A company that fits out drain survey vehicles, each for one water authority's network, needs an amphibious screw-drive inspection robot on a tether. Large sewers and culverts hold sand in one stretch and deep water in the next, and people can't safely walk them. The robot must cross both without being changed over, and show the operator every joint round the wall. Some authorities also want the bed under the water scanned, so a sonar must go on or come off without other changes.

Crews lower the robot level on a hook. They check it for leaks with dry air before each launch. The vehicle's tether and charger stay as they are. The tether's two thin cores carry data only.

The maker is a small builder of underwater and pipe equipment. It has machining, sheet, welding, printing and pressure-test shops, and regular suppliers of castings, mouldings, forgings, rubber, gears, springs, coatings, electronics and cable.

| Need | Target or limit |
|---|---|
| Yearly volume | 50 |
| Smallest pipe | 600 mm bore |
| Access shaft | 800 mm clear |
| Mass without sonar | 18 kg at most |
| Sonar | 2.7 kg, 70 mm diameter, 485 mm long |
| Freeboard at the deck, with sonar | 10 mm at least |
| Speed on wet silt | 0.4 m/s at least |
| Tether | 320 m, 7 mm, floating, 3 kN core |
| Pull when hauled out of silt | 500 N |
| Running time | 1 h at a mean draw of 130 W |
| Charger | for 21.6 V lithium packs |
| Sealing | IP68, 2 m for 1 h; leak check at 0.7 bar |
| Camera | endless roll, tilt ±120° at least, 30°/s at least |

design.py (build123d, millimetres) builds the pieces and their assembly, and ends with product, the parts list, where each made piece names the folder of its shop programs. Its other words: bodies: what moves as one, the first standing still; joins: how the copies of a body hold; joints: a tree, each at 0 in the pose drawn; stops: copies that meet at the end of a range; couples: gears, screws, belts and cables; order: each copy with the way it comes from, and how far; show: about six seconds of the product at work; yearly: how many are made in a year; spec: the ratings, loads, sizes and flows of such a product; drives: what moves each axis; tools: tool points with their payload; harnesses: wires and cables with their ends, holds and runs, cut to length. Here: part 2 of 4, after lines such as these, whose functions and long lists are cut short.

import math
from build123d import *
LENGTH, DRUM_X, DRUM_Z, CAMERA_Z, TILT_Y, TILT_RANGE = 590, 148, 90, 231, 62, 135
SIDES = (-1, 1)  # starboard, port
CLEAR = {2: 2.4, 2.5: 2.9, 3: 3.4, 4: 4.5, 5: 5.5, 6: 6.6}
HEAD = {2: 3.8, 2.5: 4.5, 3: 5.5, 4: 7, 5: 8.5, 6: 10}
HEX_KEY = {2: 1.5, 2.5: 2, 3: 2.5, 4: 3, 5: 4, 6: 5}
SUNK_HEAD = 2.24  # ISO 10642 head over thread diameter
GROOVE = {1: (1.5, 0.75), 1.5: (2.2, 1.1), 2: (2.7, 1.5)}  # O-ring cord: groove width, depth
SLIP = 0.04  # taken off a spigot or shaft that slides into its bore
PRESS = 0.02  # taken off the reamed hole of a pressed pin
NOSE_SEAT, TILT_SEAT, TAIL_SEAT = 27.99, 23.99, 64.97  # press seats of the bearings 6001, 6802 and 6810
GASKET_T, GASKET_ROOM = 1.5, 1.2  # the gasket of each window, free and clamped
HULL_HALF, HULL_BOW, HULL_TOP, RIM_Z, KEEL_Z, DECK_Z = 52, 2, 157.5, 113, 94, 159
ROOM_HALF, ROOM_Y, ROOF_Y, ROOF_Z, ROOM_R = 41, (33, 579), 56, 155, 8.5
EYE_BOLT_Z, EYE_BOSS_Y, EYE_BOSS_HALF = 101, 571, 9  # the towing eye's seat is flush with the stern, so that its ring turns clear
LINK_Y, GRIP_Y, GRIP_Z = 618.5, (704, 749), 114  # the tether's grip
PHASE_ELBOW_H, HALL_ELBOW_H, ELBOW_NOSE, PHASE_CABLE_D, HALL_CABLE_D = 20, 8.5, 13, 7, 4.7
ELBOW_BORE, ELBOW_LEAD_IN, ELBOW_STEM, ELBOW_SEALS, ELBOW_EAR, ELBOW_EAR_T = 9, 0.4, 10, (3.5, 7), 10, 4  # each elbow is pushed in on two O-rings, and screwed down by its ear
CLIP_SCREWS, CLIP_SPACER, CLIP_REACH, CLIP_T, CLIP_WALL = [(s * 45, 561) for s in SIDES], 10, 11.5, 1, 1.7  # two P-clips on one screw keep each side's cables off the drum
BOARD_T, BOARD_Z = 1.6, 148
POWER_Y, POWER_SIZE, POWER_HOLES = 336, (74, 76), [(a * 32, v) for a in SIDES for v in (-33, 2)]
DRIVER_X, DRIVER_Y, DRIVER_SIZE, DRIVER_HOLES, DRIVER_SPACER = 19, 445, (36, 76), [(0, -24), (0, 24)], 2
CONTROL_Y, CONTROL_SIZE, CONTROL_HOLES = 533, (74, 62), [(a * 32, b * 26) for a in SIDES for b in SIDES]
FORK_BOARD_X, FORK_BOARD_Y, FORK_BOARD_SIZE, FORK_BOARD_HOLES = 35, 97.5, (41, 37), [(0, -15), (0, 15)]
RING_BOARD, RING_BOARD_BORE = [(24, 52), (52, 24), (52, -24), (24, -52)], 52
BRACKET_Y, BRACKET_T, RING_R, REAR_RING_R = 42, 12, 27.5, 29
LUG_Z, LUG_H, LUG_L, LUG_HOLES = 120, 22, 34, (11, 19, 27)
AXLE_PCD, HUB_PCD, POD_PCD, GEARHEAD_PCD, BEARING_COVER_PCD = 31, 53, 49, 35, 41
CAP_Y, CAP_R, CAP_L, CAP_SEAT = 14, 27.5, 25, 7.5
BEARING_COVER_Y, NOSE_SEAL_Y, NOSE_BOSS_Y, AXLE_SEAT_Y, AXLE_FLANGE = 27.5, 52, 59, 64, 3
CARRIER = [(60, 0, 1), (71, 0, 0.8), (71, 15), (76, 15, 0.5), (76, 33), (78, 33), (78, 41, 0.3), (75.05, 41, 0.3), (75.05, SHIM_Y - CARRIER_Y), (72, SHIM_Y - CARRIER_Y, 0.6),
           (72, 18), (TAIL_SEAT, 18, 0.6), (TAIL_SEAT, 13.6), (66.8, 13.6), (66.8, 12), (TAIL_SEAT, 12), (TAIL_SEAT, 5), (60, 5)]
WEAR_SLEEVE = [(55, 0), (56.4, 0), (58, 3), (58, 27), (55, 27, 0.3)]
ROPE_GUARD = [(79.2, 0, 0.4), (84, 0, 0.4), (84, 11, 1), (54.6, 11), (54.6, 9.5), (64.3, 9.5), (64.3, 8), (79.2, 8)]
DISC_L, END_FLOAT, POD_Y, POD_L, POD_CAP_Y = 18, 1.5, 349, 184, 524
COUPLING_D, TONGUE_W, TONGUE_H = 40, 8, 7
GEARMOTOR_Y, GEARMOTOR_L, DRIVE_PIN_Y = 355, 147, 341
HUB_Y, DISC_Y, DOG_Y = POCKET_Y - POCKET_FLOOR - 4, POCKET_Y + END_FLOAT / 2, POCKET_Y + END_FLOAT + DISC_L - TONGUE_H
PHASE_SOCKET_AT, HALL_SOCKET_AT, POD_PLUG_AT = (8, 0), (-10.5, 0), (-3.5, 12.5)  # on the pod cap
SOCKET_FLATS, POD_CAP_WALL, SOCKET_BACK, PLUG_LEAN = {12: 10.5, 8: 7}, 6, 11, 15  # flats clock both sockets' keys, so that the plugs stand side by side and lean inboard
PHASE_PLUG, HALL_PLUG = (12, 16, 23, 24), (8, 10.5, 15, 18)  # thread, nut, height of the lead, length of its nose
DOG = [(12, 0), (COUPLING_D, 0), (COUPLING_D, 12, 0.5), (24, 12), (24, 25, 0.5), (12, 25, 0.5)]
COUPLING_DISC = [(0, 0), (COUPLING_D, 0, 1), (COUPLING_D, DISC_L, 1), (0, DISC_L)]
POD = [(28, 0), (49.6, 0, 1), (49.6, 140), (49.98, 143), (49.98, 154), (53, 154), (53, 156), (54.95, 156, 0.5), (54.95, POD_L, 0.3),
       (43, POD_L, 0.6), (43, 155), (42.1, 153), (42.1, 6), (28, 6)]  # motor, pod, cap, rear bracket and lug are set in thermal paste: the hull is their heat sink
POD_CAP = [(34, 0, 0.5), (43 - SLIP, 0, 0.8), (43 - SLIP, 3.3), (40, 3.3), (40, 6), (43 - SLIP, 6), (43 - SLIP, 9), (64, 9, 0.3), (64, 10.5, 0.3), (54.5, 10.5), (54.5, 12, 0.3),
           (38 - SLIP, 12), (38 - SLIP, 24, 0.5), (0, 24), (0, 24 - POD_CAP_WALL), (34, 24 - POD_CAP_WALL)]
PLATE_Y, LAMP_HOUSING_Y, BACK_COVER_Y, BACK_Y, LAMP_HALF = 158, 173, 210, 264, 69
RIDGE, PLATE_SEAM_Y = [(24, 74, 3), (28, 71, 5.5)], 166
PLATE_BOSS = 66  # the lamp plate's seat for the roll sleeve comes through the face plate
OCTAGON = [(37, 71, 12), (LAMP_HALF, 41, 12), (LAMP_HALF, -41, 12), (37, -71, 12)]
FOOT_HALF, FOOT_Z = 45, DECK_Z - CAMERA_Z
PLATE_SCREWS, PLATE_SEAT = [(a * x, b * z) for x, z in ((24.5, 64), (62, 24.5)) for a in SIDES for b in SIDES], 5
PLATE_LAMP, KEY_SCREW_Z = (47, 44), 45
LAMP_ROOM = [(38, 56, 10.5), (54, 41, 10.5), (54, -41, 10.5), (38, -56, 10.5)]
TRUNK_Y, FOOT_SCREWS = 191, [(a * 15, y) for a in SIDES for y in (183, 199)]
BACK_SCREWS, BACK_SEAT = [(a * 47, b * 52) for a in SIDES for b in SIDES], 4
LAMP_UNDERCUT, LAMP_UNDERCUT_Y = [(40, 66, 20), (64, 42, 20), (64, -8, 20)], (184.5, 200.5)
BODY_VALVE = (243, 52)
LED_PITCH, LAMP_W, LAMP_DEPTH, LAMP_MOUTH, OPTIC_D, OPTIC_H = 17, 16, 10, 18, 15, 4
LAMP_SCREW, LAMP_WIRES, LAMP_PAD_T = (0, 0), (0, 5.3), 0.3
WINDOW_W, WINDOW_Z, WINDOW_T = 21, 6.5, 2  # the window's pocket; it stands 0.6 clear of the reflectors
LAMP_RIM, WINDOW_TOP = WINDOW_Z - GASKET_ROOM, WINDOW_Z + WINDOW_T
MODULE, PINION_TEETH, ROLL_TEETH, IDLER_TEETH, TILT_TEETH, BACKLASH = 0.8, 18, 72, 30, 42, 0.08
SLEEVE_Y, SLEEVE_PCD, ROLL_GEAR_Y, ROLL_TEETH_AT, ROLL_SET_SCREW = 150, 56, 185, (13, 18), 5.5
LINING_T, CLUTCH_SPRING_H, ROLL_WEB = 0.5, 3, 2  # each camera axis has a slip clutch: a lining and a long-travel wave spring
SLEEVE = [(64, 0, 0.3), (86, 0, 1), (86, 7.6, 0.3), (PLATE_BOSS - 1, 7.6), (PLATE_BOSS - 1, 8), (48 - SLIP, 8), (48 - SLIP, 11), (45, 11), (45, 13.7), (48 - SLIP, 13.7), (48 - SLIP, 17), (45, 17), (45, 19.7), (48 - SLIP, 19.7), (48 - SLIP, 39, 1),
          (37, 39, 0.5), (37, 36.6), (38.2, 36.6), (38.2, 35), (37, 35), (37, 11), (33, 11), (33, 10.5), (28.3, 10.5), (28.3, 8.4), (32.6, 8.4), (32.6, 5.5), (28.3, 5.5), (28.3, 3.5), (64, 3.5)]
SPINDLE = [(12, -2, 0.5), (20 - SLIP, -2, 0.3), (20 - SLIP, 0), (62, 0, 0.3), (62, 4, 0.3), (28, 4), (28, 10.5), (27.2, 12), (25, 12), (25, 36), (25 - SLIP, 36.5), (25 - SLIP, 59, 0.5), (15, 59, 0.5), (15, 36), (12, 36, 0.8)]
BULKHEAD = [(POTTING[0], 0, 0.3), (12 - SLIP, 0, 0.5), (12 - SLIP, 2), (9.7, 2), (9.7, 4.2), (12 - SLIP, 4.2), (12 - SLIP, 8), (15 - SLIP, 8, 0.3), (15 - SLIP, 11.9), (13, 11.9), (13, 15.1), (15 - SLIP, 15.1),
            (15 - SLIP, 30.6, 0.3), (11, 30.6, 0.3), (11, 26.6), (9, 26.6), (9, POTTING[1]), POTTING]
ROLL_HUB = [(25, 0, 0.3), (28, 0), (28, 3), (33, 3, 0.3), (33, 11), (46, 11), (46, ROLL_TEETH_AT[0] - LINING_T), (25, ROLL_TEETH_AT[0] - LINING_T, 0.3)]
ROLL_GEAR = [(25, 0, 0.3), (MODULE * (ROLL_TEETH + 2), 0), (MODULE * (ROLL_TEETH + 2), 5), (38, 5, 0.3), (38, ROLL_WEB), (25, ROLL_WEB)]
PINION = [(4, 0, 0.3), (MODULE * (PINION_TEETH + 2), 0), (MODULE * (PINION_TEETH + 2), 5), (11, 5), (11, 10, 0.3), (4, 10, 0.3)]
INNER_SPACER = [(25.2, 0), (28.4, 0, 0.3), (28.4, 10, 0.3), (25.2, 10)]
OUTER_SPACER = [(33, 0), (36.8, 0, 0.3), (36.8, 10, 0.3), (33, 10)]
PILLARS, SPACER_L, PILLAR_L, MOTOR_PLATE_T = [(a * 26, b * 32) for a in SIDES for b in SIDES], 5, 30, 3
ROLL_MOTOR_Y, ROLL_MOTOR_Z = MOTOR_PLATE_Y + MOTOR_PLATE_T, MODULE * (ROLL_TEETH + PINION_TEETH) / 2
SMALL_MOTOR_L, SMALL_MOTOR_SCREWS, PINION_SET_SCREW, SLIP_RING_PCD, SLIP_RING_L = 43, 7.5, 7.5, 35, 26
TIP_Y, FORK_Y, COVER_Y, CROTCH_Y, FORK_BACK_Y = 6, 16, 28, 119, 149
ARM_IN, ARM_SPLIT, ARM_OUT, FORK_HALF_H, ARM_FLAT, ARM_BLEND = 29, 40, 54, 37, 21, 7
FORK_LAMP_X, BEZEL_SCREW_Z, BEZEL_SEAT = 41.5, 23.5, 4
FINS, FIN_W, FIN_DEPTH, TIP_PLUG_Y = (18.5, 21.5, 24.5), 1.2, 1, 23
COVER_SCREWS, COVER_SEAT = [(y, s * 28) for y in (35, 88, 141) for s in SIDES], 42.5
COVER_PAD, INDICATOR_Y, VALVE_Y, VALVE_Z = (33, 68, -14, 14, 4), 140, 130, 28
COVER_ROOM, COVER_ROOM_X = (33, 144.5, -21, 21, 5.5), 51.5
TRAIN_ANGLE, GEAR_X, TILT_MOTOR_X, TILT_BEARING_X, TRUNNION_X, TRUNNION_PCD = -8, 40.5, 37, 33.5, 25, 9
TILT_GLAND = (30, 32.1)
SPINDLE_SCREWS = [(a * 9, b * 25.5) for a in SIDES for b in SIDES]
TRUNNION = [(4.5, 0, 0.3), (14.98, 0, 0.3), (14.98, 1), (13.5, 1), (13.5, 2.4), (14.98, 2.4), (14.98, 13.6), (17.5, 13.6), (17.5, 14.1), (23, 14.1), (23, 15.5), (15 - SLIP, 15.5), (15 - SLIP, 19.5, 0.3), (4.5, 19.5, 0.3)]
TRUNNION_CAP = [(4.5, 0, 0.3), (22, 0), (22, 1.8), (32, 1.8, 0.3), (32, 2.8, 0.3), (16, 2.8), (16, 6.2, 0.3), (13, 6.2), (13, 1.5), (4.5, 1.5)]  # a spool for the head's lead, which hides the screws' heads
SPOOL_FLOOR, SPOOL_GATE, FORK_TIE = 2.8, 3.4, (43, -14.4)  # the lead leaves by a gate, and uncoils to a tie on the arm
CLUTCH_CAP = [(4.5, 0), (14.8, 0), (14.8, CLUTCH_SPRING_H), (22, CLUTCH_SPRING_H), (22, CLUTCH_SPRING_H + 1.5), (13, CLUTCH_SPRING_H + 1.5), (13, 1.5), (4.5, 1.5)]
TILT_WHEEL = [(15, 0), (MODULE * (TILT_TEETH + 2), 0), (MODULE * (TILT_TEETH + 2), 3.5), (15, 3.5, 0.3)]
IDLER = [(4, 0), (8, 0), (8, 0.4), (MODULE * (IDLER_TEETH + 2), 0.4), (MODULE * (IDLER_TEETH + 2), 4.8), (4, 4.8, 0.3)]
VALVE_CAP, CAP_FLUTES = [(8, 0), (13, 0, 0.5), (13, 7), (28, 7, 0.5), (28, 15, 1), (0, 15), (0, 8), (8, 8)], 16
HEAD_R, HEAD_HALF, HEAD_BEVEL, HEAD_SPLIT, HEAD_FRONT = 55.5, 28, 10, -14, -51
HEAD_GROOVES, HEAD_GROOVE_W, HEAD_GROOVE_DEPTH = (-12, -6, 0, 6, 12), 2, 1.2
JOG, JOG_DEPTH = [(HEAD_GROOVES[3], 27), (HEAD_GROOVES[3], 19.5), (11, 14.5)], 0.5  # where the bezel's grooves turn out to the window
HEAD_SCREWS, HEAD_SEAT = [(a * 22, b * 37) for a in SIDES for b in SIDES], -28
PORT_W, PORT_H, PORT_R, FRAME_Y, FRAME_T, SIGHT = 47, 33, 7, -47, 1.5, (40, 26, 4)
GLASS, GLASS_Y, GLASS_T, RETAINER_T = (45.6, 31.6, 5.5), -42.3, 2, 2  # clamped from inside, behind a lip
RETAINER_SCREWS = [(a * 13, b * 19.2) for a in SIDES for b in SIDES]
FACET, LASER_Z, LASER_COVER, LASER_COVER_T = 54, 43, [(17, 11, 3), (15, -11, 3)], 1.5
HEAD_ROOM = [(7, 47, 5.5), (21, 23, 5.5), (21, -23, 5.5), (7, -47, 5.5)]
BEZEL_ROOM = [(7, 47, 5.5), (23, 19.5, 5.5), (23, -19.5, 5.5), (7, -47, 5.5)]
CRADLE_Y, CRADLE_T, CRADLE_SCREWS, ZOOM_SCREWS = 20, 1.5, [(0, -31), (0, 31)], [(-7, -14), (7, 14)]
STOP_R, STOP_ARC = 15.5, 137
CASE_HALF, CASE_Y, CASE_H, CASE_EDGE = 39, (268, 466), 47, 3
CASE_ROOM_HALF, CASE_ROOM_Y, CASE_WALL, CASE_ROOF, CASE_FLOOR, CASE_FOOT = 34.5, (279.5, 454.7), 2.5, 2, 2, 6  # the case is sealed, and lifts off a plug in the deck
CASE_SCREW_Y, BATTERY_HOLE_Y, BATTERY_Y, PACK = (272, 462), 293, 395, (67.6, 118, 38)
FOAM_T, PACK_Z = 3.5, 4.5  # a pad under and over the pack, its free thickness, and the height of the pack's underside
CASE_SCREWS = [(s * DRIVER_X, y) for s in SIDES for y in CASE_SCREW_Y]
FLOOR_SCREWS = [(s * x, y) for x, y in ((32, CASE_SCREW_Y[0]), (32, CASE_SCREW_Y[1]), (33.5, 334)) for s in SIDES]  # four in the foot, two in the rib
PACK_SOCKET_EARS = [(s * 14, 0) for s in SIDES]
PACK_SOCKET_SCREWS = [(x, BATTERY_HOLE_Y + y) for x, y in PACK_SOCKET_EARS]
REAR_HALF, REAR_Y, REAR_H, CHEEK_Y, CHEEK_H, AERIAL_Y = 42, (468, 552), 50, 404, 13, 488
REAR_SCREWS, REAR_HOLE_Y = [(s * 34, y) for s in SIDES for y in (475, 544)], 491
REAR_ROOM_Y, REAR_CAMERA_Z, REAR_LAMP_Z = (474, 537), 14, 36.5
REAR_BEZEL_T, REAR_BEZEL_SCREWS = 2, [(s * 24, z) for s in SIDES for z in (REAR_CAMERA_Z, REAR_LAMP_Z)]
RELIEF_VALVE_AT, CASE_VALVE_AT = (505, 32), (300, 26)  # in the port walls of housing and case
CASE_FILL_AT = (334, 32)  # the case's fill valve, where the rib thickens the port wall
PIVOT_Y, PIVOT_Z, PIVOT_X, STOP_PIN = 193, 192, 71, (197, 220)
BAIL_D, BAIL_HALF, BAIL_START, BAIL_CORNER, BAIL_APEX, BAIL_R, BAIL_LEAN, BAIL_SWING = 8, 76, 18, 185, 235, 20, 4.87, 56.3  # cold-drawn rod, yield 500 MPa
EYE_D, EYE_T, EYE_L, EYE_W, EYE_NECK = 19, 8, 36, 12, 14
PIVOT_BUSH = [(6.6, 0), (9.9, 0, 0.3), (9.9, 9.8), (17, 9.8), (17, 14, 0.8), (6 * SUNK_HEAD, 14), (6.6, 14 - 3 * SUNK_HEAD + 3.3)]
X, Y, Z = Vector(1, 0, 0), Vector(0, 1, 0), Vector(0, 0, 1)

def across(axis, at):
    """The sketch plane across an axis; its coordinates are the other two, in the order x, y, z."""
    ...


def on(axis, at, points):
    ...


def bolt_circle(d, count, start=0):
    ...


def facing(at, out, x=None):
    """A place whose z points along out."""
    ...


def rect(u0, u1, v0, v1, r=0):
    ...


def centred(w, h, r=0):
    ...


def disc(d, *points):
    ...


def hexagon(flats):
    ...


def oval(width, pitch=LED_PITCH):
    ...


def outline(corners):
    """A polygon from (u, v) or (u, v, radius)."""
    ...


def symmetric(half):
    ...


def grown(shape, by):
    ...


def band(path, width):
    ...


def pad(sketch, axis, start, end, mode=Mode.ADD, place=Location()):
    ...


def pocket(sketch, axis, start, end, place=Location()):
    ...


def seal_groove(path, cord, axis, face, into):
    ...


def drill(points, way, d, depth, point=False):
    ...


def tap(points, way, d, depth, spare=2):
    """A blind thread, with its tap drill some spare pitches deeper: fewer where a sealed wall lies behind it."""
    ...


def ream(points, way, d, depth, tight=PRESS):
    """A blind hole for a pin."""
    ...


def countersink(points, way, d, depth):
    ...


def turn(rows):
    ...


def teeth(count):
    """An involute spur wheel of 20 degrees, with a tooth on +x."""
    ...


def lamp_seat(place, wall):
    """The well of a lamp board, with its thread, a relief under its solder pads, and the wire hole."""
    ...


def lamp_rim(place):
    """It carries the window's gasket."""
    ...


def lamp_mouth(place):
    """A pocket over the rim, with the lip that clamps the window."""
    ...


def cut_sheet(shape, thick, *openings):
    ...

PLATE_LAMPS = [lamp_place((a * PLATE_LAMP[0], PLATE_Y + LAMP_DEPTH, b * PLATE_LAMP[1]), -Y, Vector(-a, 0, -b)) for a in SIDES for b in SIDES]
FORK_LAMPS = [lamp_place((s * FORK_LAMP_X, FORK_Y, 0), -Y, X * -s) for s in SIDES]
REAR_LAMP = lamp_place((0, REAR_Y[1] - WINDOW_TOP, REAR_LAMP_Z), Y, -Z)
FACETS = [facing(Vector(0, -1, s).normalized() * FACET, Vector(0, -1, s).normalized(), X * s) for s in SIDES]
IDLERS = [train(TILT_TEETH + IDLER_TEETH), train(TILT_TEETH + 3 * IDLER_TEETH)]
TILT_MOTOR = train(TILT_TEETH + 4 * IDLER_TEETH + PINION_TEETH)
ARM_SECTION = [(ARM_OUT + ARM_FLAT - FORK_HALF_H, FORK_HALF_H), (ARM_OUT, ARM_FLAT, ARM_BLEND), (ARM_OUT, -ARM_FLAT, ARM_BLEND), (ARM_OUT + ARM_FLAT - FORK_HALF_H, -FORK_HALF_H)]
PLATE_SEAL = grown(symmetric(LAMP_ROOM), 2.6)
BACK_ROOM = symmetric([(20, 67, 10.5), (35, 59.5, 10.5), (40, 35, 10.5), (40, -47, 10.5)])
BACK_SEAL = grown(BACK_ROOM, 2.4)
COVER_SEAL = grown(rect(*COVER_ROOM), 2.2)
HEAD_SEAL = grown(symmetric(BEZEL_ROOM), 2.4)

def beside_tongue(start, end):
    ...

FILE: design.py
def make_drive_dog():
    with BuildPart() as dog:
        turn(DOG)
        beside_tongue(0, TONGUE_H)
        drill([(0, -12, DRIVE_PIN_Y - DOG_Y)], Y, 4 - PRESS, 24)
    return dog.part


def make_coupling_disc():
    with BuildPart() as slider:
        turn(COUPLING_DISC)
        pocket(centred(TONGUE_W + 0.1, COUPLING_D), Z, 0, TONGUE_H + 0.2)
        pocket(centred(COUPLING_D, TONGUE_W + 0.1), Z, DISC_L - TONGUE_H - 0.2, DISC_L)
    return slider.part


def plain(rows):
    with BuildPart() as piece:
        turn(rows)
    return piece.part


def make_seal_carrier():
    return plain(CARRIER)


def make_wear_sleeve():
    return plain(WEAR_SLEEVE)


def make_rope_guard():
    return plain(ROPE_GUARD)


def make_pod():
    with BuildPart() as pod:
        turn(POD)
        drill(on(Z, 0, bolt_circle(GEARHEAD_PCD, 4, 45)), Z, 4.3, GEARMOTOR_Y - POD_Y)  # face of a 42 mm planetary gearhead
        tap(on(Z, POD_L, bolt_circle(POD_PCD, 6)), -Z, 3, 11)
    return pod.part


def socket_hole(d):
    """The panel cut-out, with two flats, of an IEC 61076-2 socket."""
    with BuildSketch() as sketch:
        Circle(d / 2 + 0.1)
        Rectangle(SOCKET_FLATS[d] + 0.1, 2 * d, mode=Mode.INTERSECT)
        fillet(sketch.vertices(), 2.1)
    return sketch.sketch


def make_pod_cap():
    face = LENGTH - BRACKET_Y - POD_CAP_Y
    with BuildPart() as cap:
        turn(POD_CAP)
        drill(on(Z, 9, bolt_circle(POD_PCD, 6)), Z, CLEAR[3], 3)
        for d, at in ((PHASE_PLUG[0], PHASE_SOCKET_AT), (HALL_PLUG[0], HALL_SOCKET_AT)):
            pocket(Pos(*at) * socket_hole(d), Z, face - POD_CAP_WALL, face)
        drill(on(Z, face, [POD_PLUG_AT]), -Z, 4, POD_CAP_WALL)  # M4, for the leak test
    return cap.part


# Lamp housing and roll drive

def make_face_plate():
    """Its eight screws clamp the four lamp windows."""
    with BuildPart() as plate:
        pad(symmetric(RIDGE + OCTAGON), Y, PLATE_Y, PLATE_SEAM_Y)
        chamfer(plate.faces().sort_by(Axis.Y)[0].edges(), 2)
        drill([Y * PLATE_Y], Y, PLATE_BOSS + 0.4, PLATE_SEAM_Y - PLATE_Y)
        for place in PLATE_LAMPS:
            lamp_mouth(place)
        chamfer([e for wire in plate.faces().sort_by(Axis.Y)[0].inner_wires() if len(wire.edges()) > 1 for e in wire.edges()], 0.8)
        drill(on(Y, PLATE_Y, PLATE_SCREWS), Y, CLEAR[4], PLATE_SEAM_Y - PLATE_Y)
        drill(on(Y, PLATE_Y, PLATE_SCREWS), Y, 8, PLATE_SEAT)
        drill([(0, PLATE_Y, KEY_SCREW_Z)], Y, 4, PLATE_SEAM_Y - PLATE_Y)  # M4
        pocket(symmetric([(32, 38, 6), (50, 20, 6), (50, -20, 6), (20, -50, 6), (6, -50, 3), (6, -75)]), Y, PLATE_Y + 2.5, PLATE_SEAM_Y)  # lightening, drained below
    return plate.part


def make_lamp_plate():
    with BuildPart() as plate:
        pad(symmetric(RIDGE + OCTAGON), Y, PLATE_SEAM_Y, LAMP_HOUSING_Y)
        pocket(band(symmetric(RIDGE + OCTAGON), 2 * FIN_DEPTH), Y, PLATE_SEAM_Y, PLATE_SEAM_Y + FIN_W)
        # behind the face plate
        pad(disc(PLATE_BOSS), Y, PLATE_Y, PLATE_SEAM_Y)
        drill([Y * PLATE_Y], Y, 48, LAMP_HOUSING_Y - PLATE_Y)
        chamfer(plate.faces().sort_by(Axis.Y)[0].edges(), 0.8)
        for place in PLATE_LAMPS:
            lamp_rim(place)
            lamp_seat(place, 5)
        drill(on(Y, PLATE_SEAM_Y, PLATE_SCREWS), Y, CLEAR[4], LAMP_HOUSING_Y - PLATE_SEAM_Y)
        tap(on(Y, PLATE_Y, bolt_circle(SLEEVE_PCD, 4, 45)), Y, 3, 7)
        pad(disc(8, *PILLARS), Y, PLATE_SEAM_Y - 3.3, PLATE_SEAM_Y)
        tap(on(Y, LAMP_HOUSING_Y, PILLARS), -Y, 3, 7)
        for s in SIDES:
            pocket(rect(s * 27, s * 53, -26, 26, 6.5), Y, PLATE_SEAM_Y + 2.5, LAMP_HOUSING_Y)
            pocket(rect(s * 4.5, s * 21.5, 27, 55, 6.5), Y, PLATE_SEAM_Y + 2.5, LAMP_HOUSING_Y)
        pocket(rect(-21.5, 21.5, -55, -27, 6.5), Y, PLATE_SEAM_Y + 2.5, LAMP_HOUSING_Y)
    return plate.part


def make_lamp_housing():
    section, pivot_z = RIDGE + OCTAGON[:3] + [(FOOT_HALF, -63.5, 5.5), (FOOT_HALF, FOOT_Z)], PIVOT_Z - CAMERA_Z
    with BuildPart() as housing:
        pad(symmetric(section), Y, LAMP_HOUSING_Y, BACK_COVER_Y)
        chamfer(housing.faces().sort_by(Axis.Y)[-1].edges(), 2)
        pad(symmetric([(LAMP_HALF, pivot_z + 20), (LAMP_HALF, pivot_z + 12, 5.5), (PIVOT_X, pivot_z + 8, 3), (PIVOT_X, pivot_z - 7, 3), (59.4, -50, 5.5), (53, -56)]), Y, PIVOT_Y - 9, PIVOT_Y + 9)
        for s in SIDES:
            tap([(s * PIVOT_X, PIVOT_Y, pivot_z)], X * -s, 6, 12.5)
            ream([(s * LAMP_HALF, STOP_PIN[0], STOP_PIN[1] - CAMERA_Z)], X * -s, 8, 10)
        # inside
        pocket(symmetric(LAMP_ROOM), Y, LAMP_HOUSING_Y, BACK_COVER_Y - 3)
        pocket(symmetric(LAMP_UNDERCUT), Y, *LAMP_UNDERCUT_Y)
        pocket(rect(-36, 36, -46, 50, 11), Y, LAMP_HOUSING_Y, BACK_COVER_Y)
        seal_groove(PLATE_SEAL, 2, Y, LAMP_HOUSING_Y, 1)
        seal_groove(BACK_SEAL, 1.5, Y, BACK_COVER_Y, -1)
        tap(on(Y, LAMP_HOUSING_Y, PLATE_SCREWS), Y, 4, 8.5)
        tap(on(Y, BACK_COVER_Y, BACK_SCREWS), -Y, 3, 6.8)
        tap(on(Z, FOOT_Z, FOOT_SCREWS), Z, 4, 9.5)
        drill([(0, TRUNK_Y, FOOT_Z)], Z, 16, 17)
    return housing.part


def make_back_cover():
    with BuildPart() as cover:
        pad(symmetric([RIDGE[0], (30, 68.5, 10.5), (42, 68.5, 7), (42, -49, 12.5)]), Y, BACK_COVER_Y, BACK_Y)
        chamfer(cover.faces().sort_by(Axis.Y)[-1].edges(), 1.5)
        drill([(-42, *BODY_VALVE)], X, 6, 9)  # M6 x 0.75
        # flange and inside
        pad(symmetric([(39, 67), (51, 55, 4), (51, -56, 4)]), Y, BACK_COVER_Y, BACK_COVER_Y + BACK_SEAT)
        pocket(BACK_ROOM, Y, BACK_COVER_Y, BACK_Y - 2)
        drill(on(Y, BACK_COVER_Y, BACK_SCREWS), Y, CLEAR[3], BACK_SEAT)
    return cover.part


def make_lamp_window():
    return cut_sheet(oval(WINDOW_W - 0.4), WINDOW_T)


def make_lamp_gasket():
    return cut_sheet(oval(WINDOW_W - 0.4), GASKET_T, oval(LAMP_W + 0.4))


def make_lamp_pad():
    """It insulates the lamp board and leads its heat into the seat."""
    return cut_sheet(oval(LAMP_W - 0.2), LAMP_PAD_T, disc(2.4, LAMP_SCREW), rect(-3.2, 3.2, LAMP_WIRES[1] - 1.8, LAMP_W, 1))


def make_roll_sleeve():
    with BuildPart() as sleeve:
        turn(SLEEVE)
        countersink(on(Z, 3.5, bolt_circle(SLEEVE_PCD, 4, 45)), Z, 3, 4.5)
        drill([(KEY_SCREW_Z, 0, 0)], Z, 7.4, 8)
    return sleeve.part


def make_roll_spindle():
    flat = ROLL_GEAR_Y + ROLL_SET_SCREW - FORK_BACK_Y
    with BuildPart() as spindle:
        turn(SPINDLE)
        countersink([(z, x, 4) for x, z in SPINDLE_SCREWS], -Z, 3, 4)
        pocket(rect(-8, 8, 12, 14), Z, flat - 3.5, flat + 3.5)
        drill([Z * flat], -Y, 3, 20)  # M3, for the set screw that keeps the bulkhead in
    return spindle.part


def make_bulkhead():
    return plain(BULKHEAD)


def make_inner_spacer():
    return plain(INNER_SPACER)


def make_outer_spacer():
    return plain(OUTER_SPACER)


def spur_gear(rows, count, set_screw=None):
    with BuildPart() as gear:
        turn(rows)
        pad(teeth(count), Z, 0, 20, Mode.INTERSECT)
        if set_screw:
            drill([Z * set_screw], Y, 3, 20)  # M3
    return gear.part


def make_roll_hub():
    with BuildPart() as hub:
        turn(ROLL_HUB)
        drill([Z * ROLL_SET_SCREW], Y, 3, 20)  # M3
        drill([Z * ROLL_SET_SCREW], -Y, CLEAR[3], 20)  # the way to the bulkhead's set screw
    return hub.part


def make_roll_gear():
    return spur_gear(ROLL_GEAR, ROLL_TEETH)


def make_pinion():
    return spur_gear(PINION, PINION_TEETH, PINION_SET_SCREW)


def make_idler():
    return spur_gear(IDLER, IDLER_TEETH)


def make_tilt_wheel():
    return spur_gear(TILT_WHEEL, TILT_TEETH)


def make_motor_plate():
    with BuildPart() as plate:
        pad(symmetric([(13, 45, 4), (31, 37, 4), (31, -37, 4), (20, -37, 4), (14, -25, 4)]), Z, 0, MOTOR_PLATE_T)
        drill([(0, 0, 0)], Z, 16, MOTOR_PLATE_T)
        drill([(0, ROLL_MOTOR_Z, 0)], Z, 7, MOTOR_PLATE_T)
        drill(on(Z, 0, PILLARS), Z, CLEAR[3], MOTOR_PLATE_T)
        drill(on(Z, 0, bolt_circle(SLIP_RING_PCD, 3, 30)), Z, 3, MOTOR_PLATE_T)  # M3
        countersink([(s * SMALL_MOTOR_SCREWS, ROLL_MOTOR_Z, MOTOR_PLATE_T) for s in SIDES], -Z, 2.5, MOTOR_PLATE_T)
    return plate.part


# Camera

def make_fork():
    with BuildPart() as fork:
        pad(symmetric(ARM_SECTION), Y, FORK_Y, FORK_BACK_Y)
        for y in FINS:
            pocket(band(symmetric(ARM_SECTION), 2 * FIN_DEPTH), Y, y, y + FIN_W)
        pocket(rect(-ARM_IN, ARM_IN, 0, CROTCH_Y, 10), Z, -FORK_HALF_H, FORK_HALF_H)
        drill([(0, VALVE_Y, VALVE_Z)], Z, 14, 10)
        drill([(0, VALVE_Y, VALVE_Z)], -Z, 8, 12)  # M8 x 1
        for s, lamp in zip(SIDES, FORK_LAMPS):
            pocket(rect(COVER_Y, FORK_BACK_Y, -FORK_HALF_H, FORK_HALF_H), X, s * ARM_SPLIT, s * ARM_OUT)
            drill([(s * ARM_OUT, TIP_PLUG_Y, 0)], X * -s, 7, 2.7)
            tap([(s * (ARM_OUT - 2.7), TIP_PLUG_Y, 0)], X * -s, 2.5, 6)
            # inside
            for d, x in ((15.3, ARM_IN), (21, TILT_BEARING_X - 0.4), (TILT_SEAT, TILT_BEARING_X)):  # bearing 6802
                drill([(s * x, TILT_Y, 0)], X * s, d, 12)
            drill([(s * TILT_GLAND[0], TILT_Y, 0)], X * s, 18.1, TILT_GLAND[1] - TILT_GLAND[0])  # X-ring 15 x 1.8
            pocket(rect(34, 45, -8, 20, 3.5), X, s * 32.5, s * ARM_SPLIT)
            lamp_rim(lamp)
            lamp_seat(lamp, 20)
            tap(on(X, s * ARM_SPLIT, COVER_SCREWS), X * -s, 2.5, 6.5)
            tap([(s * FORK_LAMP_X, FORK_Y, b * BEZEL_SCREW_Z) for b in SIDES], Y, 3, 7)
        pocket(rect(122.5, COVER_ROOM[1], -21, 21, 8.5), X, -ARM_SPLIT, TILT_MOTOR_X)
        pocket(fork_board_room(), X, -ARM_SPLIT, -FORK_BOARD_X)
        pocket(fork_board_room(bosses=True), X, -FORK_BOARD_X, 2 - FORK_BOARD_X)
        tap([(-FORK_BOARD_X, FORK_BOARD_Y + u, v) for u, v in FORK_BOARD_HOLES], X, 2, 4)
        pocket(rect(36, 120, 13, 20, 3.4), X, 34.5, ARM_SPLIT)  # wire channel to the port lamp
        for x, room in ((1, (80, 118, 2, 20)), (1, (34, 108, -21, -14)), (-1, (52, 73, -21, -14)), (-1, (48, 73, 14, 21))):  # lightening
            pocket(rect(*room, 3.4), X, x * (ARM_IN + 2.5), x * ARM_SPLIT)
        drill([(ARM_SPLIT, 132, 12)], -X, 8, 3)
        drill([(ARM_SPLIT, *TILT_MOTOR)], -X, 7, 3)
        countersink([(ARM_SPLIT, TILT_MOTOR[0], TILT_MOTOR[1] + s * SMALL_MOTOR_SCREWS) for s in SIDES], -X, 2.5, 3)
        tap(on(X, ARM_SPLIT, IDLERS), -X, 3, 6.5)
        drill([(ARM_SPLIT, TILT_Y + STOP_R, 0)], -X, 3 - PRESS, ARM_SPLIT - ARM_IN)
        drill([Y * FORK_BACK_Y], -Y, 20, 6)
        seal_groove(disc(31.5), 1.5, Y, FORK_BACK_Y, -1)
        tap(on(Y, FORK_BACK_Y, SPINDLE_SCREWS), -Y, 3, 7)
    return fork.part


def fork_board_room(bosses=False):
    room = Pos(FORK_BOARD_Y, 0) * centred(FORK_BOARD_SIZE[0] + 1.5, FORK_BOARD_SIZE[1] + 1.5, 3.5)
    pads = [rect(FORK_BOARD_Y + u - 3, FORK_BOARD_Y + u + 3, v * 0.8, v * 2, 2.5) for u, v in FORK_BOARD_HOLES]
    with BuildSketch() as sketch:
        add(room)
        if bosses:
            add(pads, mode=Mode.SUBTRACT)
            fillet([v for v in sketch.vertices() if abs(v.X - FORK_BOARD_Y) < 4 and abs(v.Y) > FORK_BOARD_SIZE[1] / 2], 3.5)
    return sketch.sketch


def arm_cover(indicator):
    edge = ARM_FLAT + ARM_OUT - ARM_SPLIT - 1
    section = [(ARM_SPLIT, edge), (ARM_SPLIT + 1, edge), (ARM_OUT, ARM_FLAT, ARM_BLEND)]
    with BuildPart() as cover:
        pad(outline(section + [(x, -z, *r) for x, z, *r in section[::-1]]), Y, COVER_Y + 0.2, FORK_BACK_Y)
        pocket(outline([(ARM_OUT, FORK_BACK_Y - 3), (ARM_OUT, FORK_BACK_Y), (ARM_OUT - 3, FORK_BACK_Y)]), Z, -edge, edge)
        pad(rect(*COVER_PAD), X, ARM_OUT, ARM_OUT + 1.5)
        chamfer(cover.faces().sort_by(Axis.X)[-1].edges(), 1)
        drill(on(X, ARM_SPLIT, COVER_SCREWS), X, CLEAR[2.5], 3)
        drill(on(X, COVER_SEAT, COVER_SCREWS), X, 5, 10)
        pocket(rect(*COVER_ROOM), X, ARM_SPLIT, COVER_ROOM_X)
        seal_groove(COVER_SEAL, 1.5, X, ARM_SPLIT, 1)
        if indicator:
            drill([(ARM_OUT, INDICATOR_Y, 0)], -X, 6.1, 3)
    return cover.part


def make_gear_cover():
    return arm_cover(indicator=False)

def make_wire_cover():
    return arm_cover(indicator=True)


def make_lamp_bezel():
    screws = [(FORK_LAMP_X, TIP_Y, s * BEZEL_SCREW_Z) for s in SIDES]
    with BuildPart() as bezel:
        pad(outline([(ARM_IN, FORK_HALF_H), *ARM_SECTION, (ARM_IN, -FORK_HALF_H)]), Y, TIP_Y, FORK_Y)
        chamfer([e for e in bezel.faces().sort_by(Axis.Y)[0].edges() if e.center().X > ARM_IN + 1], 2)
        for s in SIDES:
            pocket(outline([(TIP_Y, s * (FORK_HALF_H - 8)), (TIP_Y + 8, s * FORK_HALF_H), (TIP_Y, s * FORK_HALF_H)]), X, ARM_IN, ARM_OUT)
        lamp_mouth(FORK_LAMPS[1])
        chamfer(bezel.faces().sort_by(Axis.Y)[0].inner_wires()[0].edges(), 0.6)
        drill(screws, Y, CLEAR[3], LAMP_DEPTH)
        drill(screws, Y, 7, BEZEL_SEAT)
    return bezel.part


def make_valve_cap():
    with BuildPart() as cap:
        turn(VALVE_CAP)  # M8 x 1 inside
        drill([(0, 0, 0)], Z, 7, 10, point=True)
        drill(on(Z, 7, bolt_circle(29, CAP_FLUTES)), Z, 3.4, 8)
    return cap.part


def head_barrel(first, last):
    half = [(HEAD_HALF, 0), (HEAD_HALF, HEAD_R - HEAD_BEVEL), (HEAD_HALF - HEAD_BEVEL, HEAD_R)]
    revolve(symmetric(half).rotate(Axis.X, 180 * (last > 0)), Axis.X)
    pad(centred(4 * HEAD_HALF, 4 * HEAD_R), Y, first, last, Mode.INTERSECT)


def make_head():
    with BuildSketch() as stop_groove:
        SlotArc(Edge.make_circle(STOP_R, start_angle=-STOP_ARC, end_angle=STOP_ARC), 3.5)
    shield = rect(-3, HEAD_R, -35, 35)
    with BuildSketch() as cheek:  # lightens the head behind each arm
        Circle(42)
        add(shield, mode=Mode.INTERSECT)
        Circle(20, mode=Mode.SUBTRACT)
        fillet([v for v in cheek.vertices() if abs(v.Y) > 1], 5.5)
    with BuildPart() as head:
        head_barrel(HEAD_SPLIT, HEAD_R + 1)
        for x in HEAD_GROOVES:
            pocket(band(disc(2 * HEAD_R), 2 * HEAD_GROOVE_DEPTH), X, x - HEAD_GROOVE_W / 2, x + HEAD_GROOVE_W / 2)
        # inside
        pocket(symmetric(HEAD_ROOM), Y, HEAD_SPLIT, CRADLE_Y)
        pocket(centred(38, 48, 8.5), Y, CRADLE_Y, 45.5)
        tap(on(Y, HEAD_SPLIT, HEAD_SCREWS), Y, 3, 7)
        tap(on(Y, CRADLE_Y, CRADLE_SCREWS), Y, 4, 7.8)
        for s in SIDES:
            pocket(cheek.sketch, X, s * (HEAD_HALF - 5), s * HEAD_HALF)
            drill([X * (s * TRUNNION_X)], X * s, 15, 3)
            drill([X * (s * TRUNNION_X)], X * -s, 4.5, 4)
            drill(on(X, s * TRUNNION_X, bolt_circle(TRUNNION_PCD, 3)), X * -s, 2, 4)  # M2
        chamfer([e for e in head.edges().filter_by(GeomType.CIRCLE) if abs(e.radius - 7.5) < 0.01 and abs(e.arc_center.X) > HEAD_HALF - 1], 0.4)
        pocket(stop_groove.sketch, X, HEAD_HALF - 2, HEAD_HALF)
    return head.part


def make_head_bezel():
    with BuildSketch() as jogs:
        with BuildLine():
            FilletPolyline(*JOG, radius=3)
            offset(amount=FIN_W / 2)
        make_face()
        mirror(about=Plane.YZ)
        mirror(about=Plane.XZ)
    with BuildPart() as bezel:
        head_barrel(HEAD_FRONT, HEAD_SPLIT)
        for x in HEAD_GROOVES[1::2]:
            pocket(band(disc(2 * HEAD_R), 2 * FIN_DEPTH), X, x - FIN_W / 2, x + FIN_W / 2)
        for place in FACETS:
            pocket(centred(80, 80), Z, 0, 5, place)
            pocket(grown(symmetric(LASER_COVER), 0.5), Z, -LASER_COVER_T, 0, place)
        pocket(symmetric([(18, 23, 4), (HEAD_HALF, 13), (HEAD_HALF, -13), (18, -23, 4)]), Y, HEAD_FRONT, FRAME_Y - FRAME_T)
        extrude(across(Y, HEAD_FRONT) * jogs.sketch, amount=FRAME_Y - FRAME_T + JOG_DEPTH - HEAD_FRONT, dir=Y, mode=Mode.SUBTRACT)
        pocket(centred(PORT_W, PORT_H, PORT_R), Y, HEAD_FRONT, FRAME_Y)
        pocket(centred(*SIGHT), Y, FRAME_Y, HEAD_SPLIT)
        drill(on(Y, HEAD_SPLIT, HEAD_SCREWS), -Y, CLEAR[3], 30)
        for x, z in HEAD_SCREWS:
            pocket(Pos(x + math.copysign(5, x), z) * oval(6.5, 10), Y, HEAD_FRONT, HEAD_SEAT)
        drill([(0, HEAD_SPLIT, s * LASER_Z) for s in SIDES], -Y, 4, 30)
        # inside
        drill([(0, HEAD_SPLIT, s * LASER_Z) for s in SIDES], -Y, 6.1, 11)
        pocket(symmetric(BEZEL_ROOM), Y, HEAD_SPLIT - 4, HEAD_SPLIT)
        pocket(centred(GLASS[0] + 0.4, 47, 7), Y, GLASS_Y, HEAD_SPLIT)
        pocket(grown(centred(*GLASS), 0.2), Y, GLASS_Y - GLASS_T - GASKET_ROOM, GLASS_Y)
        tap(on(Y, GLASS_Y, RETAINER_SCREWS), -Y, 3, 3.8)
        seal_groove(HEAD_SEAL, 1.5, Y, HEAD_SPLIT, -1)
    return bezel.part


def make_window_frame():
    """A matt shade round the window."""
    return cut_sheet(centred(PORT_W - 0.4, PORT_H - 0.4, PORT_R), FRAME_T, centred(*SIGHT))


def make_window_gasket():
    return cut_sheet(centred(*GLASS), GASKET_T, grown(centred(*SIGHT), 0.3))


def make_window_retainer():
    return cut_sheet(centred(GLASS[0] - 0.4, 46, 7), RETAINER_T, centred(*SIGHT), disc(CLEAR[3], *RETAINER_SCREWS))


def make_laser_cover():
    return cut_sheet(symmetric(LASER_COVER), LASER_COVER_T, disc(5, (0, LASER_Z * math.sqrt(2) - FACET)))


def make_cradle():
    with BuildPart() as cradle:
        pad(symmetric([(6, 38, 3), (14, 20, 3), (14, -20, 3), (6, -38, 3)]), Z, 0, CRADLE_T)
        drill(on(Z, 0, CRADLE_SCREWS), Z, CLEAR[4], CRADLE_T)
        drill(on(Z, 0, ZOOM_SCREWS), Z, CLEAR[2], CRADLE_T)
    return cradle.part


def three_holes(rows):
    with BuildPart() as piece:
        turn(rows)
        drill(on(Z, 0, bolt_circle(TRUNNION_PCD, 3)), Z, 2.2, 20)
    return piece.part


def make_trunnion():
    return three_holes(TRUNNION)


def make_trunnion_cap():
    with BuildPart() as cap:
        add(three_holes(TRUNNION_CAP))
        pocket(rect(-10, 0, -SPOOL_GATE / 2, SPOOL_GATE / 2), Z, SPOOL_FLOOR, 10)
    return cap.part


def make_clutch_cap():
    return three_holes(CLUTCH_CAP)


# Afterdeck; z from the deck

def make_battery_case():
    room = lambda first, last: rect(-CASE_ROOM_HALF, CASE_ROOM_HALF, first, last, 6.5)
    rib, ceiling = 2 * BATTERY_Y - CASE_ROOM_Y[1], CASE_H - CASE_ROOF
    with BuildPart() as case:
        pad(grown(room(*CASE_ROOM_Y), CASE_WALL), Z, CASE_FLOOR, CASE_H)
        fillet(case.edges().group_by(Axis.Z)[-1], CASE_EDGE)
        # foot, and the rooms of the pack and of its plug
        pad(rect(-CASE_HALF, CASE_HALF, *CASE_Y, 6), Z, CASE_FLOOR, CASE_FOOT)
        pocket(room(rib, CASE_ROOM_Y[1]), Z, 0, ceiling)
        pocket(room(CASE_ROOM_Y[0], rib - CASE_WALL), Z, 0, ceiling)
        pocket(rect(-27, 27, rib - 5, rib + 5), Z, 0, ceiling)
        drill(on(Z, 0, CASE_SCREWS), Z, CLEAR[4], CASE_FOOT)
        tap(on(Z, CASE_FLOOR, FLOOR_SCREWS), Z, 2.5, 5)
        drill([(CASE_ROOM_HALF, *CASE_VALVE_AT)], X, 12.2, CASE_WALL)
        drill([(CASE_ROOM_HALF + CASE_WALL, *CASE_FILL_AT)], -X, 6, 11)  # M6 x 0.75; it opens into both rooms
    return case.part


def make_case_floor():
    with BuildPart() as floor:
        pad(rect(-CASE_HALF, CASE_HALF, *CASE_Y, 6), Z, 0, CASE_FLOOR)
        drill([(0, BATTERY_HOLE_Y, 0)], Z, 13, CASE_FLOOR)
        drill(on(Z, 0, CASE_SCREWS), Z, CLEAR[4], CASE_FLOOR)
        countersink(on(Z, 0, FLOOR_SCREWS + PACK_SOCKET_SCREWS), Z, 2.5, CASE_FLOOR)
    return floor.part


def make_rear_housing():
    with BuildPart() as housing:
        pad(symmetric([(REAR_HALF, CHEEK_Y), (REAR_HALF, REAR_Y[1], 6)]), Z, 0, REAR_H)
        chamfer(housing.edges().group_by(Axis.Z)[-1], 1.5)
        pocket(rect(-CASE_HALF - 0.5, CASE_HALF + 0.5, CHEEK_Y - 10, REAR_Y[0], 6.5), Z, 0, REAR_H)
        pocket(outline([(CHEEK_Y, CHEEK_H), (REAR_Y[0], REAR_H), (CHEEK_Y, REAR_H)]), X, -REAR_HALF, REAR_HALF)
        drill([(0, AERIAL_Y, REAR_H)], -Z, 10, 5)  # M10 x 1
        # inside and stern face
        pocket(rect(-36, 36, *REAR_ROOM_Y, 14), Z, 0, REAR_H - 5)
        tap(on(Z, 0, REAR_SCREWS), Z, 3, 7)
        lamp_seat(REAR_LAMP, REAR_Y[1] - WINDOW_TOP - REAR_ROOM_Y[1])
        pocket(oval(WINDOW_W), Z, LAMP_RIM, WINDOW_TOP, REAR_LAMP)
        drill([(0, REAR_Y[1], REAR_CAMERA_Z)], -Y, 16.1, 15)
        drill([(0, REAR_Y[1], REAR_CAMERA_Z)], -Y, WINDOW_W + 0.2, WINDOW_TOP - LAMP_RIM)
        tap(on(Y, REAR_Y[1], REAR_BEZEL_SCREWS), -Y, 3, 7)
        drill([(REAR_HALF, *RELIEF_VALVE_AT)], -X, 12, 6)  # M12 x 1
    return housing.part


def make_rear_bezel():
    return cut_sheet(rect(-29, 29, 1, REAR_H - 1, 4), REAR_BEZEL_T, Pos(0, REAR_LAMP_Z) * oval(LAMP_MOUTH), disc(LAMP_MOUTH, (0, REAR_CAMERA_Z)), disc(CLEAR[3], *REAR_BEZEL_SCREWS))


def make_rear_gasket():
    return cut_sheet(disc(WINDOW_W - 0.2), GASKET_T, disc(LAMP_W + 0.6))


def bail_corners():
    return [(-BAIL_HALF, BAIL_START), (-BAIL_HALF, BAIL_CORNER), (0, BAIL_APEX), (BAIL_HALF, BAIL_CORNER), (BAIL_HALF, BAIL_START)]


def make_bail():
    with BuildPart() as bail:
        with BuildLine() as path:
            FilletPolyline(*bail_corners(), radius=BAIL_R)
        with BuildSketch(Plane((-BAIL_HALF, BAIL_START, 0), z_dir=Y)):
            Circle(BAIL_D / 2)
        sweep(path=path.line)
    return bail.part


def make_bail_eye():
    with BuildPart() as eye:
        with BuildSketch() as sketch:
            Circle(EYE_D / 2)
            Rectangle(EYE_L, EYE_W, align=(Align.MIN, Align.CENTER))
            fillet([v for v in sketch.vertices() if 0 < v.X < EYE_D / 2], 5)
            fillet(sketch.vertices().group_by(Axis.X)[-1], 1)
        extrude(amount=EYE_T / 2, both=True)
        pad(outline([(EYE_NECK, -EYE_W / 2), (EYE_L, -EYE_W / 2, 1), (EYE_L, EYE_W / 2, 1), (EYE_NECK, EYE_W / 2)]), Z, -EYE_W / 2, EYE_W / 2)
        drill([Z * (EYE_T / 2)], -Z, 10, EYE_T)
        drill([X * EYE_L], -X, BAIL_D + 0.2, EYE_L - BAIL_START, point=True)
        drill([(BAIL_START + 3.5, -EYE_W / 2, 0)], Y, 5, EYE_W)  # two plug welds at the rod's tip, which leave it hard where it bends most
    return eye.part


def make_pivot_bush():
    return plain(PIVOT_BUSH)


# Circuit boards, bare

def bare_board(shape, holes, d):
    with BuildPart() as board:
        pad(shape, Z, 0, BOARD_T)
        drill(on(Z, 0, holes), Z, d, BOARD_T)
    return board.part


def make_power_board():
    return bare_board(centred(*POWER_SIZE, 3), POWER_HOLES, 4.3)


def make_driver_board():
    return bare_board(centred(*DRIVER_SIZE, 3), DRIVER_HOLES, 3.2)


def make_control_board():
    return bare_board(centred(*CONTROL_SIZE, 3), CONTROL_HOLES, 4.3)


def make_fork_board():
    return bare_board(centred(*FORK_BOARD_SIZE, 3), FORK_BOARD_HOLES, 2.2)


def make_lamp_board():
    return bare_board(oval(LAMP_W - 0.4), [LAMP_SCREW], 2.2)


def make_ring_board():
    with BuildPart() as board:
        pad(symmetric(RING_BOARD), Z, 0, BOARD_T)
        drill([(0, 0, 0)], Z, RING_BOARD_BORE, BOARD_T)
        drill(on(Z, 0, PILLARS), Z, 3.2, BOARD_T)
    return board.part


# Bought parts

def cap_screw(d, length):
    with BuildPart() as screw:
        turn([(0, -length), (d, -length, 0.12 * d), (d, 0), (HEAD[d], 0), (HEAD[d], d, 0.1 * d), (0, d)])
        pocket(hexagon(HEX_KEY[d]), Z, 0.45 * d, d)
    return screw.part


def sunk_screw(d, length):
    with BuildPart() as screw:
        turn([(0, -length), (d, -length, 0.1 * d), (d, d * (1 - SUNK_HEAD) / 2), (d * SUNK_HEAD, 0), (0, 0)])
        pocket(hexagon(HEX_KEY[d] * 0.8), Z, -0.44 * d, 0)
    return screw.part


def button_screw(d, length):
    dome = [(1.9, 0), (1.9, 0.08), (1.73, 0.23), (1.33, 0.43), (0.87, 0.55), (0, 0.55)]  # ISO 7380, in diameters
    with BuildPart() as screw:
        turn([(0, -length), (d, -length, 0.12 * d), (d, 0), *[(u * d, v * d) for u, v in dome]])
        pocket(hexagon((d + 1) / 2), Z, 0.2 * d, d)
    return screw.part


def make_set_screw():
    with BuildPart() as screw:
        turn([(0, -4), (3, -4, 0.36), (3, 0), (0, 0)])
        pocket(hexagon(1.5), Z, -1.5, 0)
    return screw.part


def make_idler_screw():
    with BuildPart() as screw:
        turn([(0, -5), (3, -5, 0.3), (3, 0), (3.92, 0), (3.92, 5), (7, 5), (7, 8, 0.3), (0, 8)])
        pocket(hexagon(2), Z, 6, 8)
    return screw.part


def make_nose_cap_screw():
    shoulder = BEARING_COVER_Y - CAP_Y - CAP_SEAT
    with BuildPart() as screw:
        turn([(0, -5), (4, -5, 0.4), (4, 0), (4.97, 0), (4.97, shoulder), (9, shoulder), (9, shoulder + 4, 0.5), (0, shoulder + 4)])
        pocket(hexagon(3), Z, shoulder + 1.5, shoulder + 4)
    return screw.part


def ring(bore, outside, width, start=0):
    return plain([(bore, start), (outside, start), (outside, start + width), (bore, start + width)])


def dowel(d, length):
    return plain([(0, 0), (d, 0, 0.1 * d), (d, length, 0.1 * d), (0, length)])


def bearing(bore, outside, width):
    """Inner and outer ring."""
    race = bore + 0.32 * (outside - bore)
    return ring(bore, race, width), plain([(race + 0.1, 0), (outside, 0, 0.3), (outside, width, 0.3), (race + 0.1, width)])


def lip_seal(bore, outside, width):
    """Its open side, toward the water, is at z = 0."""
    wall = (outside - bore) / 3
    return plain([(bore, 0.2 * width), (bore + wall, 0.1 * width), (bore + wall, 0.6 * width), (outside - wall, 0.6 * width), (outside - wall, 0), (outside, 0, 0.3), (outside, width), (bore + 0.6, width), (bore, 0.5 * width)])


def circlip(bore, outside, thick):
    with BuildPart() as clip:
        turn([(bore, 0), (outside, 0), (outside, thick), (bore, thick)])
        pocket(rect(0, outside, -1.5, 1.5), Z, 0, thick)
    return clip.part


def o_ring(bore, cord):
    with BuildPart() as seal:
        Torus((bore + cord) / 2, cord / 2)
    return seal.part


def x_ring(bore, cord):
    """A four-lobed ring, which seals a slow shaft against pressure from either side."""
    lobes = [(0, 0.1), (0.1, 0), (0.3, 0), (0.5, 0.12), (0.7, 0), (0.9, 0), (1, 0.1), (1, 0.3), (0.88, 0.5), (1, 0.7)]
    return plain([(bore + 2 * cord * u, cord * v) for u, v in lobes + [(1 - u, 1 - v) for u, v in lobes]])


def laid_o_ring(shape, cord):
    """An O-ring as it lies in the groove of a cover."""
    path = shape.faces()[0].outer_wire()
    with BuildPart() as seal:
        with BuildSketch(Plane(path @ 0, x_dir=Z, z_dir=path % 0)):
            Circle(cord / 2)
        sweep(path=path)
    return seal.part


def wave_spring(bore, outside):
    """Three turns, crest to crest, 0.2 higher than their room."""
    rise, reach = (CLUTCH_SPRING_H - 0.6) / 3, math.ceil(outside / 2) + 1
    with BuildPart() as spring:
        for k in range(3):
            wave = [(u * reach / 12, k * (rise + 0.2) + rise * (1 + (-1) ** k * math.cos(math.pi * u / 8)) / 2) for u in range(-12, 13)]
            pad(outline(wave + [(u, v + 0.4) for u, v in wave[::-1]]), Y, -reach, reach)
        pad(disc(outside), Z, -1, 5, Mode.INTERSECT)
        drill([-Z], Z, bore, 6)
    return spring.part


def thin_nut(d, flats, thick):
    with BuildPart() as nut:
        pad(hexagon(flats), Z, 0, thick)
        drill([(0, 0, 0)], Z, d, thick)
    return nut.part


def make_pillar():
    with BuildPart() as pillar:
        pad(hexagon(5.5), Z, 0, PILLAR_L)
        pad(disc(3), Z, -12, 0)
        drill([Z * PILLAR_L], -Z, 3, 8)
    return pillar.part


def make_drum_gearmotor():
    with BuildPart() as motor:
        turn([(12.1, -2), (28 - SLIP, -2, 0.3), (28 - SLIP, 0), (42, 0, 0.3), (42, GEARMOTOR_L, 1), (0, GEARMOTOR_L), (0, 12), (12.1, 12)])
        drill(on(Z, 0, bolt_circle(GEARHEAD_PCD, 4, 45)), Z, 4, 10)
    return motor.part


def make_drum_gearmotor_shaft():
    with BuildPart() as shaft:
        turn([(0, -24), (12 - SLIP, -24, 0.8), (12 - SLIP, 12), (0, 12)])
        drill([(-6, 0, DRIVE_PIN_Y - GEARMOTOR_Y)], X, 4, 12)
    return shaft.part


def make_camera_gearmotor():
    with BuildPart() as motor:
        turn([(0, -SMALL_MOTOR_L), (20, -SMALL_MOTOR_L, 1), (20, 0, 0.3), (7 - SLIP, 0), (7 - SLIP, 1), (4.05, 1), (4.05, -6), (0, -6)])
        drill([(0, s * SMALL_MOTOR_SCREWS, 0) for s in SIDES], -Z, 2.5, 4.5)
    return motor.part


def make_camera_gearmotor_shaft():
    with BuildPart() as shaft:
        turn([(0, -6), (3.98, -6), (3.98, 13.5, 0.3), (0, 13.5)])
        pocket(rect(-2, 2, 1.5, 2), Z, 3, 14)
    return shaft.part


def make_slip_ring():
    with BuildPart() as stator:
        turn([(8, 0), (44.5, 0), (44.5, 2.4), (22, 2.4), (22, SLIP_RING_L, 1), (0, SLIP_RING_L), (0, 20), (8, 20)])
        drill(on(Z, 0, bolt_circle(SLIP_RING_PCD, 3, 60)), Z, CLEAR[3], 3)
    return stator.part


def make_zoom_camera():
    """Its back is at z = 0, and its socket looks along +y."""
    with BuildPart() as camera:
        pad(centred(32, 41, 2), Z, 0, 46)
        turn([(0, 46), (30, 46), (30, 58.5, 1), (23, 58.5), (20, 56.5), (12, 57.6), (0, 58)])
        pad(rect(-5, 5, 20, 22), Z, 20, 24)  # JST SH 6
        pad(centred(5, 44), Z, 28, 32)  # JST SH 2 for each laser
        drill(on(Z, 0, ZOOM_SCREWS), Z, 2, 5)
    return camera.part


def make_battery():
    """Twelve 18650 cells lie across in two layers, under their wrap."""
    with BuildPart() as pack:
        pad(rect(-PACK[1] / 2, PACK[1] / 2, 0, PACK[2], 9), X, -PACK[0] / 2, PACK[0] / 2)
        pad(centred(*PACK[:2], 6.5), Z, 0, PACK[2], Mode.INTERSECT)
    return pack.part


def make_battery_pad():
    with BuildPart() as foam:
        pad(centred(56, 100, 5), Z, 0, FOAM_T)
    return foam.part


def elbow(height):
    """The potted elbow of a bought motor lead, which leaves along +x."""
    width, depth = GROOVE[1]
    with BuildPart() as body:
        pad(centred(11, 9.5, 3.5), Z, 0, height + 5.5)
        chamfer(body.edges().group_by(Axis.Z)[-1], 0.8)
        pad(disc(9, (0, height)), X, 0, ELBOW_NOSE)
        # ear and stem
        pad(rect(-ELBOW_EAR - 5, 5.5, -4.75, 4.75, 3.5), Z, 0, ELBOW_EAR_T)
        drill([X * -ELBOW_EAR], Z, CLEAR[4], ELBOW_EAR_T)
        turn([(0, -ELBOW_STEM), (ELBOW_BORE - SLIP, -ELBOW_STEM, 0.5), (ELBOW_BORE - SLIP, 0), (0, 0)])
        for z in ELBOW_SEALS:
            pocket(band(disc(ELBOW_BORE), 2 * depth), Z, -z - width / 2, -z + width / 2)
    return body.part


def p_clip(d):
    """DIN 3016-1, band 9, closed on its cable, which runs along y; the tabs lie on z = 0."""
    with BuildPart() as clip:
        pad(outline([(-4.5, -4.5, 4), (CLIP_REACH, -4.5), (CLIP_REACH, 4.5), (-4.5, 4.5, 4)]), Z, 0, CLIP_T)
        pad(disc(d + 2 * CLIP_WALL, (CLIP_REACH, d / 2 + CLIP_WALL)), Y, -4.5, 4.5)
        drill([(CLIP_REACH, -4.5, d / 2 + CLIP_WALL)], Y, d, 9)
        drill([(0, 0, 0)], Z, 4.3, CLIP_T)
    return clip.part


def panel_socket(d):
    """IEC 61076-2, put through the wall from behind; z = 0 is the wall's outer face."""
    seat, (width, depth) = -POD_CAP_WALL, GROOVE[1]
    with BuildPart() as body:
        turn([(0, -SOCKET_BACK), (d, -SOCKET_BACK, 0.5), (d, seat - 3), (d + 4.5, seat - 3), (d + 4.5, seat), (d, seat), (d, 11, 0.5), (0, 11)])
        pocket(band(disc(d + 1.7), width), Z, seat - depth, seat)
        for s in SIDES:
            pocket(rect(s * SOCKET_FLATS[d] / 2, s * d, -d, d), Z, seat, 11)
    return body.part


def make_deck_plug():
    """Screwed up through the hull's roof, whose underside is z = 0."""
    roof = DECK_Z - ROOF_Z
    with BuildPart() as plug:
        pad(hexagon(22), Z, -3, 0)
        seal_groove(disc(18.5), 1.5, Z, 0, -1)
        turn([(0, 0), (16, 0), (16, roof - 0.2, 0.3), (12 - SLIP, roof - 0.2), (12 - SLIP, roof + 15, 1.5), (0, roof + 15)])
    return plug.part


def make_pack_socket():
    with BuildPart() as body:
        pad(oval(20, 16), Z, 0, 6)
        pad(disc(18), Z, 0, 22)
        drill([(0, 0, 0)], Z, 12, 14)
        drill(on(Z, 0, PACK_SOCKET_EARS), Z, 2.5, 5)
    return body.part


def angled_plug(d, nut, height, nose):
    """The moulded plug of a motor lead, which leaves along +x."""
    with BuildPart() as plug:
        turn([(d, 0), (nut, 0, 0.5), (nut, 10, 0.5), (nut - 1, 10), (nut - 1, height + nut / 2, 1.5), (0, height + nut / 2), (0, 8), (d, 8)])
        pad(disc(d, (0, height)), X, 0, nose)
    return plug.part


def make_tether_grip():
    """A woven stocking on the tether, whose leg ends in a quick link; from the link's middle."""
    first, last, up = GRIP_Y[0] - LINK_Y, GRIP_Y[1] - LINK_Y, GRIP_Z - EYE_BOLT_Z
    start, end = Vector(0, 8, 0), Vector(0, first + 6, up - 5.3)
    with BuildPart() as grip:
        Torus(8, 2, rotation=(0, 90, 0))
        pad(disc(3), Z, 0, (end - start).length, place=facing(start, (end - start).normalized()))
        pad(disc(10, (0, up)), Y, first, last)
        drill([(0, first, up)], Y, 7, last - first)
    return grip.part


def make_eye_bolt():
    with BuildPart() as bolt:
        turn([(0, -12), (6, -12, 0.6), (6, 0), (12, 0), (12, 3), (8, 7), (0, 7)])
        with Locations((0, 0, 15)):
            Torus(10, 2.5, rotation=(0, 90, 0))
    return bolt.part


def make_tie_mount():
    with BuildPart() as mount:
        pad(centred(12.5, 12.5, 1), Z, 0, 1)
        pad(centred(7, 4), Z, 1, 3.5)
        pocket(centred(3.5, 4), Z, 1, 2.4)
    return mount.part


V_RING = [(56.8, 0), (64, 0), (68, 4), (68, 4.6), (60.4, 4.6), (68, 6.9), (67, 7.5), (56.8, 5.3)]
OPTIC = [(6.5, 0), (9, 0), (12.4, 2.2), (OPTIC_D, OPTIC_H - 0.6), (OPTIC_D, OPTIC_H), (OPTIC_D - 1, OPTIC_H), (10.8, 2.3)]
CAMERA_VALVE = [(0, -7), (8, -7, 0.5), (8, 0), (11, 0), (11, 3), (8, 3), (8, 9, 0.5), (4, 9), (4, 5), (0, 5)]
HULL_VALVE = [(0, -5), (6, -5, 0.4), (6, 0), (11, 0), (11, 2.5), (9, 2.5), (9, 9, 1.5), (0, 9)]
RELIEF_VALVE = [(0, -7), (12, -7, 0.5), (12, 0), (17, 0), (17, 3), (15, 3), (15, 10, 1), (0, 10)]
INDICATOR = [(0, -5), (6, -5), (6, 0), (8, 0), (8, 0.8), (6.5, 2), (3.5, 2.8), (0, 3)]
AERIAL = [(0, -7), (10, -7, 0.5), (10, 0), (28, 0), (28, 3), (19, 8), (11, 14), (7, 20, 1.5), (0, 20)]
TETHER_SOCKET = [(0, -12), (16, -12, 0.5), (16, 0), (22, 0), (22, 3, 0.5), (16, 3), (16, 13, 0.5), (0, 13)]
TETHER_PLUG = [(16, 0), (21, 0, 0.5), (21, 15, 1), (17, 15), (17, 32), (10, 52), (0, 52), (0, 10), (16, 10)]
SONAR_SOCKET = [(0, -12), (12, -12, 0.5), (12, 0), (18, 0), (18, 3), (15, 3), (15, 14, 1), (0, 14)]
SWITCH = [(0, -13), (12, -13, 0.5), (12, 0), (16, 0), (16, 2, 0.8), (9, 2), (9, 3.5, 0.5), (0, 3.5)]


# Places
CAMERA, DECK = Pos(0, 0, CAMERA_Z), Pos(0, 0, DECK_Z)
TILT = Pos(0, TILT_Y, CAMERA_Z)
BAIL = Pos(0, PIVOT_Y, PIVOT_Z) * Rot(BAIL_LEAN, 0, 0)
LAMPS = [CAMERA * p for p in PLATE_LAMPS + FORK_LAMPS] + [DECK * REAR_LAMP]
LUGS = [Plane((s * HULL_HALF, y, LUG_Z), x_dir=X * s, z_dir=Z * (s * way)).location for y, way in ((BRACKET_Y, 1), (LENGTH - BRACKET_Y, -1)) for s in SIDES]
REAR_BRACKET_Y = LENGTH - BRACKET_Y - BRACKET_T
FORK_BOARD = CAMERA * facing((-FORK_BOARD_X, FORK_BOARD_Y, 0), -X, -Y)
